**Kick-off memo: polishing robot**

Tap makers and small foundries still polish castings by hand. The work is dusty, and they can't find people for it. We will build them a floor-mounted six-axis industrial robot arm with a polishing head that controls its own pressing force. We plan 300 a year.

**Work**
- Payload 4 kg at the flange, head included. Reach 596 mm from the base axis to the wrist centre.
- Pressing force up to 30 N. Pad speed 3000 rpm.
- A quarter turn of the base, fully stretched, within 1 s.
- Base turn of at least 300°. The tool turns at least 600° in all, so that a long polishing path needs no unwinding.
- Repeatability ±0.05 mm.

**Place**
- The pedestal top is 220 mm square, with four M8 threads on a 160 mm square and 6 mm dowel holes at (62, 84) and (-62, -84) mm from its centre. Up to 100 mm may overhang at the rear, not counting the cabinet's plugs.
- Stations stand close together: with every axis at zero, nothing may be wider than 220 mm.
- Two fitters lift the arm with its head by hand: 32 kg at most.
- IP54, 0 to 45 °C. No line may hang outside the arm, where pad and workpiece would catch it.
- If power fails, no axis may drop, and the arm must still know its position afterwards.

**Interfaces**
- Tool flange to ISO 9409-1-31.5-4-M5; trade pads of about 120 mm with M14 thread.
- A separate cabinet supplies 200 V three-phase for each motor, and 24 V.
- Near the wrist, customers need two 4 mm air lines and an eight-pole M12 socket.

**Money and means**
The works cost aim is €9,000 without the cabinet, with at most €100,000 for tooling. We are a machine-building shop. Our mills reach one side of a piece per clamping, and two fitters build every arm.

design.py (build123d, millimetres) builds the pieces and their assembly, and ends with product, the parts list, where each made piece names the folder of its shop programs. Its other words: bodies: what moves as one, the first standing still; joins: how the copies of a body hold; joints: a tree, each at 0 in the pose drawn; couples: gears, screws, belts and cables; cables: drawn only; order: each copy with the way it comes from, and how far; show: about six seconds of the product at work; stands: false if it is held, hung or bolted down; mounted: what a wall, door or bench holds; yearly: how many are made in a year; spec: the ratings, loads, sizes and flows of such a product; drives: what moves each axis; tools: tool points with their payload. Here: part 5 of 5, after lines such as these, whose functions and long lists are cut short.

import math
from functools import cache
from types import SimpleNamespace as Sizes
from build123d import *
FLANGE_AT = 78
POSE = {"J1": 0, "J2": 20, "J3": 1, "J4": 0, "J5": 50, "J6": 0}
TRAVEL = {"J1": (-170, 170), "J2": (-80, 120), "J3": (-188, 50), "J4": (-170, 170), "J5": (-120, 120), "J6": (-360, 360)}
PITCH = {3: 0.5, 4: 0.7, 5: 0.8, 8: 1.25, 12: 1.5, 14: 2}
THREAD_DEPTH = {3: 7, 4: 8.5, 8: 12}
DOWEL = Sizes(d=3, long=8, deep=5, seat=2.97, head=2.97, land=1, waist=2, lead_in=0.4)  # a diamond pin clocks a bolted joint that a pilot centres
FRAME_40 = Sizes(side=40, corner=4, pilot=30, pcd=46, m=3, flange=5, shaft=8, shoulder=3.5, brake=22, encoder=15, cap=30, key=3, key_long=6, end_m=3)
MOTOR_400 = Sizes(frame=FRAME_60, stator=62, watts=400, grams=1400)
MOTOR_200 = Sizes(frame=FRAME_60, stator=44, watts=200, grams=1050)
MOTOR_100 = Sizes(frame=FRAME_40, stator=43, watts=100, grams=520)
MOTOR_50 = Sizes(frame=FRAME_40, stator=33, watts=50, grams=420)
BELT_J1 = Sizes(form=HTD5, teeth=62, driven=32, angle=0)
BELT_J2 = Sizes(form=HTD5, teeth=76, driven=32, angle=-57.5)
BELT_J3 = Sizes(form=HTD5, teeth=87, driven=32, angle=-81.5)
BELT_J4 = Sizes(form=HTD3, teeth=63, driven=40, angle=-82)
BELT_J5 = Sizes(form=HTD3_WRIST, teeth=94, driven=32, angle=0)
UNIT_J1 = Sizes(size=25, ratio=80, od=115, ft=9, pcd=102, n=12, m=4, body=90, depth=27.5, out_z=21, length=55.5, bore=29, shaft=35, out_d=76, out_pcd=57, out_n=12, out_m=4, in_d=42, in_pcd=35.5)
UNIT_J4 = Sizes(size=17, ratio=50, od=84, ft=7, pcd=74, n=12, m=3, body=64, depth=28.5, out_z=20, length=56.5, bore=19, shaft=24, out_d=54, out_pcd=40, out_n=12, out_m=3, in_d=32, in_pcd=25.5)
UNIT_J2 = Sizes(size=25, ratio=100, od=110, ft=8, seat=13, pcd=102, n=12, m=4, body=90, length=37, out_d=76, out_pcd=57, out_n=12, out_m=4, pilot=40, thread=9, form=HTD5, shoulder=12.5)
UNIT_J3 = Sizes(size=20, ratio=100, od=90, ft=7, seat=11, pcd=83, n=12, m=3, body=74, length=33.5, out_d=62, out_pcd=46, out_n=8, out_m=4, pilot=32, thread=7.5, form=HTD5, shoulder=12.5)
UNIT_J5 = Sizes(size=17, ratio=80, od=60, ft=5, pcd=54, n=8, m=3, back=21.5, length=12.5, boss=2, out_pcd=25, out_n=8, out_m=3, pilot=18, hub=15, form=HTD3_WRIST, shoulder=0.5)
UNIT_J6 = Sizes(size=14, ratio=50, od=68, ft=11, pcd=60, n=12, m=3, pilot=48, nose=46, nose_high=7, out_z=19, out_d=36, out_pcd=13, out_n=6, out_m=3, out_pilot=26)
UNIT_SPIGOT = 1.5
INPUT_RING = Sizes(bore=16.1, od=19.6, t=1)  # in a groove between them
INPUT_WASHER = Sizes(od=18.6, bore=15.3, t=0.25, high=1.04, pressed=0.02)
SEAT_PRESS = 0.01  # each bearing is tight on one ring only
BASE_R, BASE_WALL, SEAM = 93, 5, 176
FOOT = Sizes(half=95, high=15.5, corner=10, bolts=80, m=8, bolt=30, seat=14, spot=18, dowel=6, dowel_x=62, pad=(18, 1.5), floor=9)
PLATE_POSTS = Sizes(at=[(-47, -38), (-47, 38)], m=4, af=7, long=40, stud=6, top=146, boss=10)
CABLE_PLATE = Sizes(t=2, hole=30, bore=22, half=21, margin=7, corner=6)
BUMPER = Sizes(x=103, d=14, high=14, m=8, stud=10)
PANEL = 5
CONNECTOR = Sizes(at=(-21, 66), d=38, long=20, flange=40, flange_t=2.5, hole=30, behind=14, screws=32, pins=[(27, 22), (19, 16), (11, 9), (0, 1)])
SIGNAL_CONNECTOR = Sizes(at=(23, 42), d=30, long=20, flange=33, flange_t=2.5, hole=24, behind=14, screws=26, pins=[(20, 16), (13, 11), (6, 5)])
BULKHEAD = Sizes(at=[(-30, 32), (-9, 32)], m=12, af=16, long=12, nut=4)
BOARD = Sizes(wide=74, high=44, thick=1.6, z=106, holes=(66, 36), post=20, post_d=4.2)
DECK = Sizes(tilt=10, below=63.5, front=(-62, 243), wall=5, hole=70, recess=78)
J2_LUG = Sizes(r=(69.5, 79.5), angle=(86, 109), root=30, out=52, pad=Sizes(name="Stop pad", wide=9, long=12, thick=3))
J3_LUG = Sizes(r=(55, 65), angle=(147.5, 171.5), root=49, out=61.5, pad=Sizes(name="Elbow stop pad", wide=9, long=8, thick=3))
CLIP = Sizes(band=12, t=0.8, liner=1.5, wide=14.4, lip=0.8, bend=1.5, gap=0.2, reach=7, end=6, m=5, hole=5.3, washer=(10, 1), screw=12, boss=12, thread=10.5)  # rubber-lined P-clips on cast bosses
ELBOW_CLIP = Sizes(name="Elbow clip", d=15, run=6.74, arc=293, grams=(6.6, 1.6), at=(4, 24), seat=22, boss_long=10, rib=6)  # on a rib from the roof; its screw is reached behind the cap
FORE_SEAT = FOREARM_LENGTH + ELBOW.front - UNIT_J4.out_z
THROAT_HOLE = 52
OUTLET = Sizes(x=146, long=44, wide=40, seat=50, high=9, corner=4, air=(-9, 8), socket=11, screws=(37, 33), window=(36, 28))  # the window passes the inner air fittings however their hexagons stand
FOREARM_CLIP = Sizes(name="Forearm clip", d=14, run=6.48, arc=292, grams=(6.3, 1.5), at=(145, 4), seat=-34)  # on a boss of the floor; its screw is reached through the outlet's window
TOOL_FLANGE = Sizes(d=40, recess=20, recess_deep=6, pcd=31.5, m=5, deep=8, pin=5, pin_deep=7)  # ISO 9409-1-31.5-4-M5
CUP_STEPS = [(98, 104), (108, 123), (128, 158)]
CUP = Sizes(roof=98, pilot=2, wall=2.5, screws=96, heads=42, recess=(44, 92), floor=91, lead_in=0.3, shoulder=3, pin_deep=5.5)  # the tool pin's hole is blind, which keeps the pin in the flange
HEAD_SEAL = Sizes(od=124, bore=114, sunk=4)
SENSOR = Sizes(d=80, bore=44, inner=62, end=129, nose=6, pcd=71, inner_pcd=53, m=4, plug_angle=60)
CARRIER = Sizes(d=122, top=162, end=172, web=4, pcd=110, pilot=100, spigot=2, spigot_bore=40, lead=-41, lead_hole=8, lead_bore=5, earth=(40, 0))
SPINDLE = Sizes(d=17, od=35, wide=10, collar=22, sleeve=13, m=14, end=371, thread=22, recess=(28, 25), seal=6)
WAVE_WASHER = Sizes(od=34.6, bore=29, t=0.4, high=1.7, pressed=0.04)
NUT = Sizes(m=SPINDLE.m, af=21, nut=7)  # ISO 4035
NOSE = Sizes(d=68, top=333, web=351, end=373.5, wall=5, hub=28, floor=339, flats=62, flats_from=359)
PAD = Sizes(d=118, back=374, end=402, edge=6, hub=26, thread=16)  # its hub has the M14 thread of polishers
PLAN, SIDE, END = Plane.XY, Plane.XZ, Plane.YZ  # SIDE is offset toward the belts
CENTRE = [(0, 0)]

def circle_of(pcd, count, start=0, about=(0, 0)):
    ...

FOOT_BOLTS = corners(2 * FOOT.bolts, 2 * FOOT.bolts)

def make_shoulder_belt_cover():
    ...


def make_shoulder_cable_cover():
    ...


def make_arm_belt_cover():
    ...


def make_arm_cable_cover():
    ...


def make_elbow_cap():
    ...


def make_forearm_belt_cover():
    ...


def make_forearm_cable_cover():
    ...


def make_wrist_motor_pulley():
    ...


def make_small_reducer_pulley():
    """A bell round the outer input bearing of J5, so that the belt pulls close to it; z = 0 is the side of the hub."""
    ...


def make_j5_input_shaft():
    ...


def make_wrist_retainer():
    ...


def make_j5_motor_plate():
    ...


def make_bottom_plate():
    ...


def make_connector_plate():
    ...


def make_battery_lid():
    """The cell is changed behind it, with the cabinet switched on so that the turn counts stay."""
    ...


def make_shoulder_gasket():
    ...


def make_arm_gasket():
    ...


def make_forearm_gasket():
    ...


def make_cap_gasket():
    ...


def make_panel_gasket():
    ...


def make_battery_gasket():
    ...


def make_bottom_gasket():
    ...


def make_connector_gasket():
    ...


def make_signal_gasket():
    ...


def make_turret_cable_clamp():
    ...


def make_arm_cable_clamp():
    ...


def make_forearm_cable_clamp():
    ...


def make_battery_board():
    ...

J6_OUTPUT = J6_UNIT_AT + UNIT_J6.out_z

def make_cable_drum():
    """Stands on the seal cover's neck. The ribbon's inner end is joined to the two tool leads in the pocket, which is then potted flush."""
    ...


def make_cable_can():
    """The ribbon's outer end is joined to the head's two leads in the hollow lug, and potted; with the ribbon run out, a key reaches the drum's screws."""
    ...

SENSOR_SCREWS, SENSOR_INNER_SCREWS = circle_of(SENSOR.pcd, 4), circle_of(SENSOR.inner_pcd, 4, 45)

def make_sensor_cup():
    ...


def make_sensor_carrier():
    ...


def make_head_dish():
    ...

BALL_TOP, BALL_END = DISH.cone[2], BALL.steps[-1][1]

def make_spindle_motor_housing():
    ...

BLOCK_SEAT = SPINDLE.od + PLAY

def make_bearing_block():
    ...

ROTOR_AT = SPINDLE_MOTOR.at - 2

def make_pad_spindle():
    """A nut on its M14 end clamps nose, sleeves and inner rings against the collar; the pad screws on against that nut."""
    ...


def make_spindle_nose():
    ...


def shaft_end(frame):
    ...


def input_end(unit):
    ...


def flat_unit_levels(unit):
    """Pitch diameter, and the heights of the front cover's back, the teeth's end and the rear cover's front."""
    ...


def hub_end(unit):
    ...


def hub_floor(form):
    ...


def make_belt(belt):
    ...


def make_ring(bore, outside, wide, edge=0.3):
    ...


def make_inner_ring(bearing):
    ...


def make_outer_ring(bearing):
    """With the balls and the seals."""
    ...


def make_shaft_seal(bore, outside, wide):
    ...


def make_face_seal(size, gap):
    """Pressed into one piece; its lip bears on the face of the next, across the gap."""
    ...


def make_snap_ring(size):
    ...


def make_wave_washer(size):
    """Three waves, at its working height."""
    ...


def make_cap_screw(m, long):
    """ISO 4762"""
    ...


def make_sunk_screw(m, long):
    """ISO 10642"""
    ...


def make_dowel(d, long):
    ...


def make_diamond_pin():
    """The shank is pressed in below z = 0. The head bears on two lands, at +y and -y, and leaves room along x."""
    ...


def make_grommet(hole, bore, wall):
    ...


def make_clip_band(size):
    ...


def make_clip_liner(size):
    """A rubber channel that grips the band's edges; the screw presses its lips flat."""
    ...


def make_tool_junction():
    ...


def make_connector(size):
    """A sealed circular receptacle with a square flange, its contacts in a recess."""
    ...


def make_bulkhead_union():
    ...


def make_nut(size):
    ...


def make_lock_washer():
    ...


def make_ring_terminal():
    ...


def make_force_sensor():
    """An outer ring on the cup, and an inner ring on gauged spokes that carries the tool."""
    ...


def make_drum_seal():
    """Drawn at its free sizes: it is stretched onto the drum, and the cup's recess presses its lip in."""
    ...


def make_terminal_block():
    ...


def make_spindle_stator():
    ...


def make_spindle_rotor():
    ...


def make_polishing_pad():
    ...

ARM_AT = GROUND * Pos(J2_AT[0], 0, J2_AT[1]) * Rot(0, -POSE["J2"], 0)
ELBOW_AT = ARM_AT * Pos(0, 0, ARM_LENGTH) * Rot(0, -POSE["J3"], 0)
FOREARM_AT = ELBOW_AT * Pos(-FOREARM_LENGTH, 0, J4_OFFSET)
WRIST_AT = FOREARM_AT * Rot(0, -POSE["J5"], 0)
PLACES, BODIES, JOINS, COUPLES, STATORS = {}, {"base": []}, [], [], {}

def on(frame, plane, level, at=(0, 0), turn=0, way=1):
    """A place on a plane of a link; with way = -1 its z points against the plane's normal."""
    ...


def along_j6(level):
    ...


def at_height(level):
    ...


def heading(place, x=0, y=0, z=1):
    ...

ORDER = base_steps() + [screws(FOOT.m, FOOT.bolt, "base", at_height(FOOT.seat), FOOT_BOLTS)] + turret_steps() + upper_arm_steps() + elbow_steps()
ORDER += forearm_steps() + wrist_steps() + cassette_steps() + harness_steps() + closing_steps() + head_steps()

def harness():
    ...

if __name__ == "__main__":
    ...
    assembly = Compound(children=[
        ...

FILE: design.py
        PLACES["Small reducer pulley"][0] * make_small_reducer_pulley(),  # Small reducer pulley-1
        PLACES["J5 input shaft"][0] * make_j5_input_shaft(),  # J5 input shaft-1
        PLACES["Input snap ring"][0] * make_snap_ring(INPUT_RING),  # Input snap ring-1
        PLACES["Input wave washer"][0] * make_wave_washer(INPUT_WASHER),  # Input wave washer-1
        PLACES["Wrist motor pulley"][0] * make_wrist_motor_pulley(),  # Wrist motor pulley-1
        *[place * make_wrist_retainer() for place in PLACES["Wrist retainer"]],  # Wrist retainer
        PLACES["J5 motor plate"][0] * make_j5_motor_plate(),  # J5 motor plate-1
        PLACES["J5 belt"][0] * make_belt(BELT_J5),  # J5 belt-1
        PLACES["Connector plate"][0] * make_connector_plate(),  # Connector plate-1
        *[place * make_ring(3, BOARD.post_d, BOARD.post, 0) for place in PLACES["Board standoff"]],  # Board standoff
        PLACES["Connector gasket"][0] * make_connector_gasket(),  # Connector gasket-1
        PLACES["Signal gasket"][0] * make_signal_gasket(),  # Signal gasket-1
        PLACES["Connector"][0] * make_connector(CONNECTOR),  # Connector-1
        PLACES["Signal connector"][0] * make_connector(SIGNAL_CONNECTOR),  # Signal connector-1
        *[place * make_bulkhead_union() for place in PLACES["Bulkhead union"]],  # Bulkhead union
        *[place * make_nut(BULKHEAD) for place in PLACES["Bulkhead nut"]],  # Bulkhead nut
        *[place * make_ring_terminal() for place in PLACES["Earth terminal"]],  # Earth terminal
        *[place * make_lock_washer() for place in PLACES["Lock washer"]],  # Lock washer
        PLACES["Battery board"][0] * make_battery_board(),  # Battery board-1
        PLACES["Turret cable clamp"][0] * make_turret_cable_clamp(),  # Turret cable clamp-1
        PLACES["Arm cable clamp"][0] * make_arm_cable_clamp(),  # Arm cable clamp-1
        PLACES["Forearm cable clamp"][0] * make_forearm_cable_clamp(),  # Forearm cable clamp-1
        PLACES["Elbow clip band"][0] * make_clip_band(ELBOW_CLIP),  # Elbow clip band-1
        PLACES["Elbow clip liner"][0] * make_clip_liner(ELBOW_CLIP),  # Elbow clip liner-1
        PLACES["Forearm clip band"][0] * make_clip_band(FOREARM_CLIP),  # Forearm clip band-1
        PLACES["Forearm clip liner"][0] * make_clip_liner(FOREARM_CLIP),  # Forearm clip liner-1
        *[place * make_ring(CLIP.hole, *CLIP.washer, 0) for place in PLACES["Clip washer"]],  # Clip washer
        PLACES["Tool junction"][0] * make_tool_junction(),  # Tool junction-1
        PLACES["Panel gasket"][0] * make_panel_gasket(),  # Panel gasket-1
        PLACES["Battery gasket"][0] * make_battery_gasket(),  # Battery gasket-1
        PLACES["Battery lid"][0] * make_battery_lid(),  # Battery lid-1
        PLACES["Bottom gasket"][0] * make_bottom_gasket(),  # Bottom gasket-1
        PLACES["Bottom plate"][0] * make_bottom_plate(),  # Bottom plate-1
        *[place * make_shoulder_gasket() for place in PLACES["Shoulder gasket"]],  # Shoulder gasket
        PLACES["Shoulder belt cover"][0] * make_shoulder_belt_cover(),  # Shoulder belt cover-1
        PLACES["Shoulder cable cover"][0] * make_shoulder_cable_cover(),  # Shoulder cable cover-1
        *[place * make_arm_gasket() for place in PLACES["Arm gasket"]],  # Arm gasket
        PLACES["Arm belt cover"][0] * make_arm_belt_cover(),  # Arm belt cover-1
        PLACES["Arm cable cover"][0] * make_arm_cable_cover(),  # Arm cable cover-1
        *[place * make_forearm_gasket() for place in PLACES["Forearm gasket"]],  # Forearm gasket
        PLACES["Forearm belt cover"][0] * make_forearm_belt_cover(),  # Forearm belt cover-1
        PLACES["Forearm cable cover"][0] * make_forearm_cable_cover(),  # Forearm cable cover-1
        PLACES["Cap gasket"][0] * make_cap_gasket(),  # Cap gasket-1
        PLACES["Elbow cap"][0] * make_elbow_cap(),  # Elbow cap-1
        PLACES["Cable drum"][0] * make_cable_drum(),  # Cable drum-1
        PLACES["Drum seal"][0] * make_drum_seal(),  # Drum seal-1
        PLACES["Cable can"][0] * make_cable_can(),  # Cable can-1
        PLACES["Sensor cup"][0] * make_sensor_cup(),  # Sensor cup-1
        PLACES["Head seal"][0] * make_face_seal(HEAD_SEAL, CARRIER.top - CUP_STEPS[-1][1]),  # Head seal-1
        PLACES["Force sensor"][0] * make_force_sensor(),  # Force sensor-1
        PLACES["Sensor carrier"][0] * make_sensor_carrier(),  # Sensor carrier-1
        PLACES["Lead grommet"][0] * make_grommet(CARRIER.lead_hole, CARRIER.lead_bore, CARRIER.web),  # Lead grommet-1
        PLACES["Terminal block"][0] * make_terminal_block(),  # Terminal block-1
        PLACES["Spindle motor housing"][0] * make_spindle_motor_housing(),  # Spindle motor housing-1
        PLACES["Spindle stator"][0] * make_spindle_stator(),  # Spindle stator-1
        PLACES["Head dish"][0] * make_head_dish(),  # Head dish-1
        PLACES["Bearing block"][0] * make_bearing_block(),  # Bearing block-1
        *[place * make_outer_ring(SPINDLE) for place in PLACES["Spindle bearing outer ring"]],  # Spindle bearing outer ring
        *[place * make_inner_ring(SPINDLE) for place in PLACES["Spindle bearing inner ring"]],  # Spindle bearing inner ring
        PLACES["Pad spindle"][0] * make_pad_spindle(),  # Pad spindle-1
        PLACES["Spindle rotor"][0] * make_spindle_rotor(),  # Spindle rotor-1
        *[place * make_ring(SPINDLE.d + SEAT_PRESS, SPINDLE.collar, SPINDLE.sleeve) for place in PLACES["Spindle sleeve"]],  # Spindle sleeve
        PLACES["Wave washer"][0] * make_wave_washer(WAVE_WASHER),  # Wave washer-1
        PLACES["Spindle seal"][0] * make_shaft_seal(SPINDLE.collar, BLOCK_SEAT, SPINDLE.seal),  # Spindle seal-1
        PLACES["Spindle nose"][0] * make_spindle_nose(),  # Spindle nose-1
        PLACES["Spindle nut"][0] * make_nut(NUT),  # Spindle nut-1
        PLACES["Polishing pad"][0] * make_polishing_pad(),  # Polishing pad-1
        *[place * make_sunk_screw(3, 6) for place in PLACES["Countersunk screw M3x6"]],  # Countersunk screw M3x6
        *[place * make_sunk_screw(3, 8) for place in PLACES["Countersunk screw M3x8"]],  # Countersunk screw M3x8
        PLACES["Countersunk screw M3x30"][0] * make_sunk_screw(3, 30),  # Countersunk screw M3x30-1
        *[place * make_sunk_screw(5, 12) for place in PLACES["Countersunk screw M5x12"]],  # Countersunk screw M5x12
        *[place * make_sunk_screw(5, 50) for place in PLACES["Countersunk screw M5x50"]],  # Countersunk screw M5x50
        *[place * make_diamond_pin() for place in PLACES["Diamond pin"]],  # Diamond pin
        PLACES["Dowel 3x6"][0] * make_dowel(3, 6),  # Dowel 3x6-1
        *[place * make_dowel(3, 10) for place in PLACES["Dowel 3x10"]],  # Dowel 3x10
        PLACES["Dowel 5x12"][0] * make_dowel(5, 12),  # Dowel 5x12-1
        *[place * make_cap_screw(3, 5) for place in PLACES["Screw M3x5"]],  # Screw M3x5
        *[place * make_cap_screw(3, 6) for place in PLACES["Screw M3x6"]],  # Screw M3x6
        *[place * make_cap_screw(3, 8) for place in PLACES["Screw M3x8"]],  # Screw M3x8
        *[place * make_cap_screw(3, 10) for place in PLACES["Screw M3x10"]],  # Screw M3x10
        *[place * make_cap_screw(3, 12) for place in PLACES["Screw M3x12"]],  # Screw M3x12
        *[place * make_cap_screw(3, 14) for place in PLACES["Screw M3x14"]],  # Screw M3x14
        *[place * make_cap_screw(3, 20) for place in PLACES["Screw M3x20"]],  # Screw M3x20
        PLACES["Screw M3x25"][0] * make_cap_screw(3, 25),  # Screw M3x25-1
        *[place * make_cap_screw(3, 30) for place in PLACES["Screw M3x30"]],  # Screw M3x30
        *[place * make_cap_screw(4, 6) for place in PLACES["Screw M4x6"]],  # Screw M4x6
        *[place * make_cap_screw(4, 8) for place in PLACES["Screw M4x8"]],  # Screw M4x8
        *[place * make_cap_screw(4, 10) for place in PLACES["Screw M4x10"]],  # Screw M4x10
        *[place * make_cap_screw(4, 12) for place in PLACES["Screw M4x12"]],  # Screw M4x12
        *[place * make_cap_screw(4, 16) for place in PLACES["Screw M4x16"]],  # Screw M4x16
        *[place * make_cap_screw(4, 25) for place in PLACES["Screw M4x25"]],  # Screw M4x25
        *[place * make_cap_screw(4, 30) for place in PLACES["Screw M4x30"]],  # Screw M4x30
        *[place * make_cap_screw(4, 45) for place in PLACES["Screw M4x45"]],  # Screw M4x45
        *[place * make_cap_screw(5, 12) for place in PLACES["Screw M5x12"]],  # Screw M5x12
        *[place * make_cap_screw(5, 25) for place in PLACES["Screw M5x25"]],  # Screw M5x25
        *[place * make_cap_screw(8, 30) for place in PLACES["Screw M8x30"]],  # Screw M8x30
    ])


# ---------------------------------------------------------------- Product
def made(material, finish, *names):
    return {name: {"folder": name.lower().replace(" ", "_"), "material": material, "finish": finish} for name in names}


def bought(what, material, finish, grams, threads=(), **more):
    return {"bought": what, "material": material, "finish": finish, "grams": grams, **({"threads": list(threads)} if threads else {}), **more}


def thread(m, start, end, at=CENTRE, male=False, pitch=None):
    return [{"male": male, "d": m, "pitch": pitch or PITCH[m], "from": [*p, start], "to": [*p, end]} for p in at]


def motor_pieces(motor):
    frame, name = motor.frame, f"AC servo motor {motor.watts} W 200 V, {motor.frame.side} mm frame, with 24 V brake and 17-bit absolute encoder"
    if motor is MOTOR_50:  # its face closes the J6 gear's grease room
        name += ", and an oil seal on its shaft"
    end = thread(frame.end_m, shaft_end(frame), shaft_end(frame) - 2 * frame.end_m - 1)
    parts = {"stator": ("steel", "black paint", 0.52, ()), "brake": ("steel", "dark grey paint", 0.22, ()), "encoder": ("PBT", "red plastic", 0.06, ()), "rotor": ("steel", "bright steel", 0.2, end)}
    return {f"{motor.watts} W {part}": bought(name, material, finish, round(share * motor.grams), threads) for part, (material, finish, share, threads) in parts.items()}


def hollow_unit_pieces(joint, unit, grams):
    name = f"strain wave reducer unit, size {unit.size}, {unit.ratio}:1, hollow shaft, sealed, with crossed roller bearing"
    output = thread(unit.out_m, unit.out_z, unit.out_z - 2 * unit.out_m, circle_of(unit.out_pcd, unit.out_n))
    return {f"{joint} reducer housing": bought(name, "steel", "blackened steel", grams[0]),
            f"{joint} flexspline": bought(name, "steel", "ground steel", grams[1], output),
            f"{joint} wave generator": bought(name, "steel", "bright steel", grams[2], thread(3, input_end(unit), input_end(unit) + 5.3, circle_of(unit.in_pcd, 6)))}


def flat_unit_pieces(joint, unit, grams):
    name = f"strain wave reducer unit, size {unit.size}, {unit.ratio}:1, high-torque hat type, sealed, with crossed roller bearing"
    output = thread(unit.out_m, 0, flat_unit_levels(unit)[1] + 0.5, circle_of(unit.out_pcd, unit.out_n))
    return {f"{joint} flexspline": bought(name, "steel", "blackened steel", grams[0]),
            f"{joint} circular spline": bought(name, "steel", "ground steel", grams[1], output),
            f"{joint} wave generator": bought(name, "steel", "bright steel", grams[2], thread(unit.form.frame.end_m, hub_floor(unit.form), hub_end(unit)))}


def bearing_pieces(name, what, inner, outer):
    return {f"{name} {ring} ring": bought(what, "bearing steel", "ground steel", grams) for ring, grams in (("inner", inner), ("outer", outer))}


def belt_piece(belt):
    form = belt.form
    return bought(f"timing belt HTD {form.pitch}M, {form.wide} wide, endless, {belt.teeth * form.pitch} long", "rubber", "black rubber", round(belt.teeth * form.pitch * form.wide * form.pitch / 1500), flexible=True)


def clip_pieces(size):
    name = f"P-clip {size.d} mm, band {CLIP.band} wide, rubber-lined steel, M{CLIP.m}"
    return {f"{size.name} band": bought(name, "zinc steel", "zinc steel", size.grams[0]), f"{size.name} liner": bought(name, "rubber", "black rubber", size.grams[1], flexible=True)}


def standoff_piece(size):
    threads = thread(size.m, 0, -size.stud, male=True) + thread(size.m, size.long, size.long - 2 * size.m - 1)
    return bought(f"male-female hexagon standoff M{size.m} x {size.long} + {size.stud}, {size.af} across flats, steel", "steel", "zinc steel", 12, threads)


STANDARD = {"Screw": "ISO4762", "Countersunk screw": "ISO10642", "Dowel": "ISO2338"}
J6_REDUCER = f"strain wave reducer unit, size {UNIT_J6.size}, {UNIT_J6.ratio}:1, short cup type, with crossed roller bearing"
J5_REDUCER = f"strain wave gear set, size {UNIT_J5.size}, {UNIT_J5.ratio}:1, short cup type, {UNIT_J5.od} x {UNIT_J5.length}, with keyed hub"
# The potting insulates the stator's end turns from the housing's shoulder, which lies close beside them
SPINDLE_DRIVE = "frameless brushless motor 60 x 25, wound for 200 V, 300 W, 0.95 N m, with thermal protector, its end turns potted in class F epoxy and tested at 1500 V"
PIECES = {
    # The foundry delivers the castings solution treated and aged to T6; they are machined after that
    **made("aluminium A356", "white paint", "Base", "Turret", "Upper arm", "Elbow housing", "Forearm", "Wrist housing", "Elbow cap",
           *(f"{link} {side} cover" for link in ("Shoulder", "Arm", "Forearm") for side in ("belt", "cable"))),
    **made("aluminium 7075-T6", "aluminium", "J2 drive flange", "J3 drive flange", "J5 drive flange", "Support journal", "Wrist journal"),
    **made("aluminium 6061-T6", "aluminium", "Large motor pulley", "Small motor pulley", "Large reducer pulley", "Small reducer pulley", "J1 hollow pulley", "J4 hollow pulley",
           "Wrist motor pulley", "Large retainer", "Small retainer", "Wrist retainer", "Outlet block", "J6 motor adapter", "J6 seal cover", "Cable drum"),
    **made("aluminium 6061-T6", "polished aluminium", "Sensor cup", "Sensor carrier", "Head dish", "Spindle motor housing", "Spindle nose"),
    **made("aluminium 5052-H32", "white paint", "Connector plate", "Battery lid"),
    **made("aluminium 6061-T6", "white paint", "Bearing block"),
    **made("aluminium 5052-H32", "aluminium", "Bottom plate", "Base cable plate", "J1 motor plate", "J4 motor plate"),
    **made("mild steel S235", "zinc steel", "J2 motor plate", "J3 motor plate", "J5 motor plate"),
    **made("stainless steel 304", "stainless steel", "Turret cable clamp", "Arm cable clamp", "Forearm cable clamp", "J5 grease lid"),
    **made("stainless steel 303", "stainless steel", "Tool flange", "Pad spindle", "J5 input shaft", "J4 cable sleeve"),
    **made("acetal (POM)", "white plastic", "J1 cable sleeve", "Cable bush", "Wrist cable bush", "Cable can"),
    **made("rubber NBR", "light grey rubber", *(f"{name} gasket" for name in ("Shoulder", "Arm", "Forearm", "Cap", "Panel", "Bottom", "Outlet", "Connector", "Signal", "Battery"))),
    **made("FR4", "green", "Battery board"),
    **motor_pieces(MOTOR_400), **motor_pieces(MOTOR_200), **motor_pieces(MOTOR_100), **motor_pieces(MOTOR_50),
    **hollow_unit_pieces("J1", UNIT_J1, (1300, 420, 200)), **hollow_unit_pieces("J4", UNIT_J4, (600, 200, 110)),
    **flat_unit_pieces("J2", UNIT_J2, (700, 400, 200)), **flat_unit_pieces("J3", UNIT_J3, (440, 250, 120)),
    "J5 flexspline": bought(J5_REDUCER, "steel", "blackened steel", 22),
    "J5 circular spline": bought(J5_REDUCER, "steel", "ground steel", 50),
    "J5 wave generator": bought(J5_REDUCER, "steel", "bright steel", 45, thread(FRAME_40.end_m, hub_floor(UNIT_J5.form), hub_end(UNIT_J5))),
    "J6 reducer housing": bought(J6_REDUCER, "steel", "bright steel", 300),
    "J6 flexspline": bought(J6_REDUCER, "steel", "ground steel", 80, thread(UNIT_J6.out_m, UNIT_J6.out_z - UNIT_SPIGOT, UNIT_J6.out_z - UNIT_SPIGOT - 6, circle_of(UNIT_J6.out_pcd, UNIT_J6.out_n))),
    "J6 wave generator": bought(J6_REDUCER, "steel", "bright steel", 40),
    **{f"J{k} belt": belt_piece(belt) for k, belt in enumerate((BELT_J1, BELT_J2, BELT_J3, BELT_J4, BELT_J5), 1)},
    **{name: {"bought": f"{STANDARD[name.rsplit(' ', 1)[0]]} {name.split()[-1]}"} for name in PLACES if name.rsplit(" ", 1)[0] in STANDARD},
    **bearing_pieces("Support bearing", "thin section bearing 40 x 52 x 7, radial, 3.4 kN", 16, 16),
    **bearing_pieces("Wrist bearing", "sealed ball bearing 6806-2RS, 30 x 42 x 7", 10, 16),
    **bearing_pieces("J5 bearing", "sealed ball bearing 6710-2RS, 50 x 62 x 6", 14, 22),
    **bearing_pieces("Input bearing", "sealed ball bearing 6800-2RS, 10 x 19 x 5", 2, 3.4),
    **bearing_pieces("Spindle bearing", "sealed ball bearing 6003-2RS, 17 x 35 x 10", 12, 27),
    "Support shim": bought("shim ring 40 x 44 x 0.5, steel", "steel", "bright steel", 1),
    "Wrist shim": bought("shim ring 30 x 34 x 0.5, steel", "steel", "bright steel", 0.8),
    "Input shim": bought("spacer ring 10 x 13 x 2, steel", "steel", "bright steel", 0.8),
    "Input snap ring": bought("flat wire snap ring SB 19, for a 19 mm bore, 1 mm thick", "spring steel", "dark steel", 0.7, flexible=True),
    "Input wave washer": bought("wave spring washer for a 19 mm bearing, 18.6 x 15.3 x 0.25, 25 N at 1 high, 1.9 high when free", "spring steel", "bright steel", 0.17, flexible=True),
    "Spindle sleeve": bought("hardened inner ring IR 17 x 22 x 13", "bearing steel", "ground steel", 15),
    "Wave washer": bought("wave spring washer for a 35 mm bearing, 34.6 x 29 x 0.4, 60 N at 1.7 high, 3 high when free", "spring steel", "dark steel", 0.9, flexible=True),
    "Spindle nut": {"bought": f"ISO4035 M{NUT.m}"},
    "Spindle seal": bought("rotary shaft seal 22 x 35 x 6, NBR", "rubber", "black rubber", 4),
    "Head seal": bought("soft axial face seal 114 x 124 x 8, silicone", "silicone", "black rubber", 9),
    "Diamond pin": bought(f"hardened diamond locating pin {DOWEL.d} x {DOWEL.long}, shank {DOWEL.d} m6, head {DOWEL.head} over its lands", "steel", "ground steel", 0.4),
    "J5 stop pin": bought("hardened dowel pin 5 x 12 with M3 extraction thread, DIN 7979", "steel", "ground steel", 1.6),
    "Support seal": bought("rotary shaft seal 45 x 55 x 5, NBR", "rubber", "black rubber", 7),
    "J6 seal": bought("rotary shaft seal 40 x 48 x 4, NBR", "rubber", "black rubber", 4),
    "J1 seal": bought("axial face seal 168 x 178 x 5, NBR", "rubber", "black rubber", 14),
    "Key 5x5x10": bought("parallel key DIN6885 A 5 x 5 x 10, steel C45", "steel C45", "bright steel", 1.8),
    "Key 3x3x6": bought("parallel key DIN6885 A 3 x 3 x 6, steel C45", "steel C45", "bright steel", 0.4),
    "Standoff M4x40": standoff_piece(PLATE_POSTS),
    "Board standoff": {"bought": f"STANDOFF M3x{BOARD.post}"},
    "J1 bumper": bought("stop pin 14 x 14 with M8 stud, class 8.8 steel in a polyurethane sleeve", "steel", "grey plastic", 13, thread(BUMPER.m, 0, -BUMPER.stud, male=True)),
    **{pad.name: bought(f"polyurethane buffer pad {pad.wide} x {pad.long} x {pad.thick}, 95 Shore A, for bonding", "polyurethane rubber", "dark grey rubber", 0.3) for pad in (J2_LUG.pad, J3_LUG.pad)},
    "Base grommet": bought(f"open grommet, {CABLE_PLATE.bore} mm bore, for a {CABLE_PLATE.hole} mm hole in a {CABLE_PLATE.t} mm wall", "rubber", "black rubber", 3),
    **clip_pieces(ELBOW_CLIP), **clip_pieces(FOREARM_CLIP),
    "Clip washer": {"bought": f"ISO7089 M{CLIP.m}"},
    "Tool junction": bought("spring terminal block with a motor socket, 250 V 10 A, and a screened sensor socket, with one fixing hole", "PA66", "grey plastic", 7),
    "Throat grommet": bought(f"blanking grommet for a {THROAT_HOLE} mm hole", "rubber", "light grey rubber", 8),
    "Deck grommet": bought(f"blanking grommet for a {DECK.hole} mm hole", "rubber", "light grey rubber", 14),
    "Terminal block": bought("spring terminal block with a motor socket, 4 poles, 250 V 10 A, with one fixing hole", "PA66", "grey plastic", 6),
    "Lock washer": bought("toothed lock washer DIN6797 A 4.3", "spring steel", "zinc steel", 0.1),
    "Lead grommet": bought("open grommet, 5 mm bore, for an 8 mm hole in a 4 mm wall", "rubber", "black rubber", 0.4),
    "Motor plug": bought("keyed latching power plug for a servo motor, 6 poles, 250 V 10 A", "PA66", "orange plastic", 3),
    "Signal plug": bought("keyed latching encoder or sensor plug, 7 poles, 30 V 1 A", "PA66", "black plastic", 1.2),
    "Lead bush": bought("rubber cable bush, 3 mm bore, for a 5 mm hole in a 5 mm wall", "rubber", "black rubber", 0.2),
    "Connector": bought("sealed circular flange receptacle, shell 28, 48 contacts, 250 V, 8 of 13 A and 40 of 7.5 A, earth mates first", "aluminium", "light grey paint", 70),
    "Signal connector": bought("sealed circular flange receptacle, shell 22, 32 contacts, 60 V 3 A", "aluminium", "light grey paint", 45),
    "Bulkhead union": bought("push-in bulkhead union for 4 mm tube, M12 x 1, with O-ring, 10 bar", "brass", "nickel", 14, thread(BULKHEAD.m, 0, -BULKHEAD.long - PANEL, male=True, pitch=1)),
    "Bulkhead nut": bought("panel nut M12 x 1", "brass", "nickel", 3, thread(BULKHEAD.m, 0, BULKHEAD.nut, pitch=1)),
    "Air fitting": bought("push-in fitting M5 for 4 mm tube, 10 bar", "brass", "nickel", 4, thread(5, 0, -4, male=True)),
    "Signal socket": bought("M12 panel socket, 8 poles, 30 V 2 A", "brass", "nickel", 10, thread(12, 0, -OUTLET.high, male=True)),
    "Drum seal": bought("all-rubber rotary seal with outside lip, for an 80 seat in a 92 bore, 4 wide, NBR", "rubber", "black rubber", 6),
    "Earth terminal": bought("bare ring terminal 1.5 mm2, M4, bent 90 degrees", "copper", "tin", 1),
    "Force sensor": bought("six-axis force and torque sensor, 80 mm, 500 N, 20 N m, 24 V", "aluminium", "aluminium", 260,
                           thread(SENSOR.m, SENSOR.end - CUP.roof, SENSOR.end - CUP.roof - THREAD_DEPTH[SENSOR.m], SENSOR_INNER_SCREWS)),
    "Spindle stator": bought(SPINDLE_DRIVE, "electrical steel and copper", "black plastic", 290),
    "Spindle rotor": bought(SPINDLE_DRIVE, "steel and magnets", "dark steel", 112),
    "Polishing pad": bought("polishing pad 118 x 28 on a backing disc with an M14 metal hub", "non-woven abrasive on polyurethane", "#5c5c5e plastic", 125,
                            thread(SPINDLE.m, NOSE.web + NUT.nut - PAD.back, NOSE.web + NUT.nut - PAD.back + PAD.thread)),
}
PIECES["Pad spindle"]["threads"] = thread(SPINDLE.m, SPINDLE.end - ROTOR_AT, SPINDLE.end - ROTOR_AT - SPINDLE.thread, male=True)


def hinge(name, fixed, moving, place, travel=None):
    joint = {"name": name, "type": "hinge", "on": fixed, "moves": moving, "at": tuple(place.position), "axis": tuple(heading(place))}
    return {**joint, "range": [end - POSE[name] for end in travel]} if travel else joint


AXES = {"J1": ("base", "turret", at_height(SEAM)), "J2": ("turret", "arm", on(ARM_AT, SIDE, 0)), "J3": ("arm", "elbow", on(ELBOW_AT, SIDE, 0)),
        "J4": ("elbow", "forearm", on(FOREARM_AT, END, FORE_SEAT, way=-1)), "J5": ("forearm", "wrist", on(WRIST_AT, SIDE, 0)), "J6": ("wrist", "flange", along_j6(J6_OUTPUT))}
JOINTS = [hinge(name, *axis, TRAVEL[name]) for name, axis in AXES.items()]
JOINTS += [hinge(f"{name} input", AXES[name][0], f"{name} input", PLACES[f"{name} wave generator"][0]) for name in list(AXES)[:5]]
JOINTS += [hinge(f"{name} rotor", drive.link, f"{name} rotor", drive.place) for name, drive in STATORS.items()]
JOINTS.append(hinge("pad", "flange", "spindle", along_j6(BALL_END)))

# Rated and peak torque in N m, and speed in degrees a second. The reducers set the torque, but for J3's rated figure, which is its motor's.
RATINGS = {"J1": (63, 137, 420), "J2": (87, 204, 318), "J3": (44, 107, 288), "J4": (16, 34, 500), "J5": (15, 29, 440), "J6": (3.7, 12, 612)}
DRIVES = [{"joint": name, "by": [STATORS[name].stator, STATORS[name].rotor], "rated": rated, "peak": peak, "speed": speed, "brake": True} for name, (rated, peak, speed) in RATINGS.items()]
DRIVES.append({"joint": "pad", "by": ["Spindle stator-1", "Spindle rotor-1"], "rated": 0.95, "peak": 2.4, "speed": 18000})

product = {
    "name": "Six-axis industrial robot arm with polishing head",
    "yearly": 300,
    "pieces": PIECES,
    "bodies": BODIES,
    "joins": JOINS,
    "joints": JOINTS,
    "couples": COUPLES,
    "drives": DRIVES,
    # The head's own 3.6 kg is part of the 4 kg that the flange may carry, not a load on top of it
    "tools": [{"on": "Tool flange-1", "at": tuple(along_j6(FLANGE_AT).position), "payload_kg": 4}],
    # The controller stands in a cabinet of its own; everything enters by the two receptacles on the connector plate, which differ in size.
    # Power receptacle, 41 of 48 contacts: six for each motor, four for the spindle, one for earth.
    # Signal receptacle, 29 of 32 contacts: sixteen for the encoders, eight for the user, four and a screen for the force sensor.
    # Motor rails: 200 V three-phase from six servo drives; 2.8 A (8.4 A peak) for J1 and J2, 1.6 A (4.8) for J3, 1.1 A (3.3) for J4 to J6.
    #   Power receptacle, then one orange cable to each motor's power plug. Each drive guards its motor against overload.
    # Brake rail: 24 V, 0.3 A each, from the drives' brake outputs, on two cores of the same orange cables. The brakes close without power.
    # Encoder rail: 5 V, 0.1 A each, with one RS-485 pair each to the drives. Signal receptacle, trunk cable, battery board, then one grey cable to each encoder plug.
    # Backup rail: 3.3 V, 0.3 mA, from the 3.6 V cell on the battery board, on the same grey cables; it keeps the turn counts.
    # Spindle rail: 200 V three-phase, 1.6 A (4 A peak), from a sensorless drive. Power receptacle, a thin orange lead with three phases and earth,
    #   a keyed plug at the tool junction in the forearm, the cassette's lead, ribbon and lead, terminal block, then a plug and the stator's three flying leads.
    # Sensor rail: 24 V, 0.2 A and a data pair, screened. Signal receptacle, a thin grey lead, a keyed plug at the tool junction, the cassette, then a plug at the force sensor.
    # The cassette has no contacts: its ribbon has four ETFE cores of 0.25 mm2 for 600 V, and four screened cores for the sensor; its ends are soldered, sleeved and potted.
    # User lines: eight cores, 24 V, 1 A, to the M12 socket on the forearm; two 4 mm air tubes, 5 bar, to the fittings beside it.
    # Earth: power receptacle to the terminal on the connector plate, on to the one in the base, and one core of each orange cable to its motor's frame,
    #   which is screwed to its link's bare metal; the head by a terminal on the sensor carrier, and its cup through the sensor's metal body.
    # The stop buttons act on the cabinet's safety relay, which takes the torque off all seven drives and drops the brake rail.
    # Fuses and the mains switch are in the cabinet too. The arm works behind a fence, since its forks and the pad can trap a hand.
    # One fence goes round the whole row, outside the reach of every arm: 1.0 m from J1's axis to the pad's face.
    # Its gate stays locked until all arms and pads stand still, and the gate's switch acts on the safety relay of every cabinet.
    # With the gate open, only a held enabling switch gives one arm's six drives their torque and brake rail back, at 250 mm/s at most; the spindle stays off.
    "cables": harness(),
    "order": ORDER,
    "show": [
        {"move": {"J1": -90, "J2": -25, "J3": -20, "J5": 25}, "seconds": 1.1},
        {"move": {"J1": 85, "J2": -15, "J3": -30, "J4": 100, "J5": -75, "J6": 120}, "seconds": 1.6},
        {"move": {"J1": -8, "J2": 0, "J3": 0, "J4": -20, "J5": 0, "J6": 0, "pad": 720}, "seconds": 1.4},
        {"move": {"J1": 8, "J2": 4, "J3": -3, "J4": 20, "J5": 10, "J6": -30, "pad": 1800}, "seconds": 1.1, "steady": True},
        {"move": {"J1": 0, "J2": 0, "J3": 0, "J4": 0, "J5": 0, "J6": 0, "pad": 2520}, "seconds": 0.8, "steady": True}],
    "stands": False,
    "mounted": ["Base-1", *(f"Screw M{FOOT.m}x{FOOT.bolt}-{k + 1}" for k in range(len(FOOT_BOLTS)))],
    "spec": {"grams": 28000, "mates": [["Tool flange-1", f"PCD {TOOL_FLANGE.pcd}"]], "ip": 54},
}
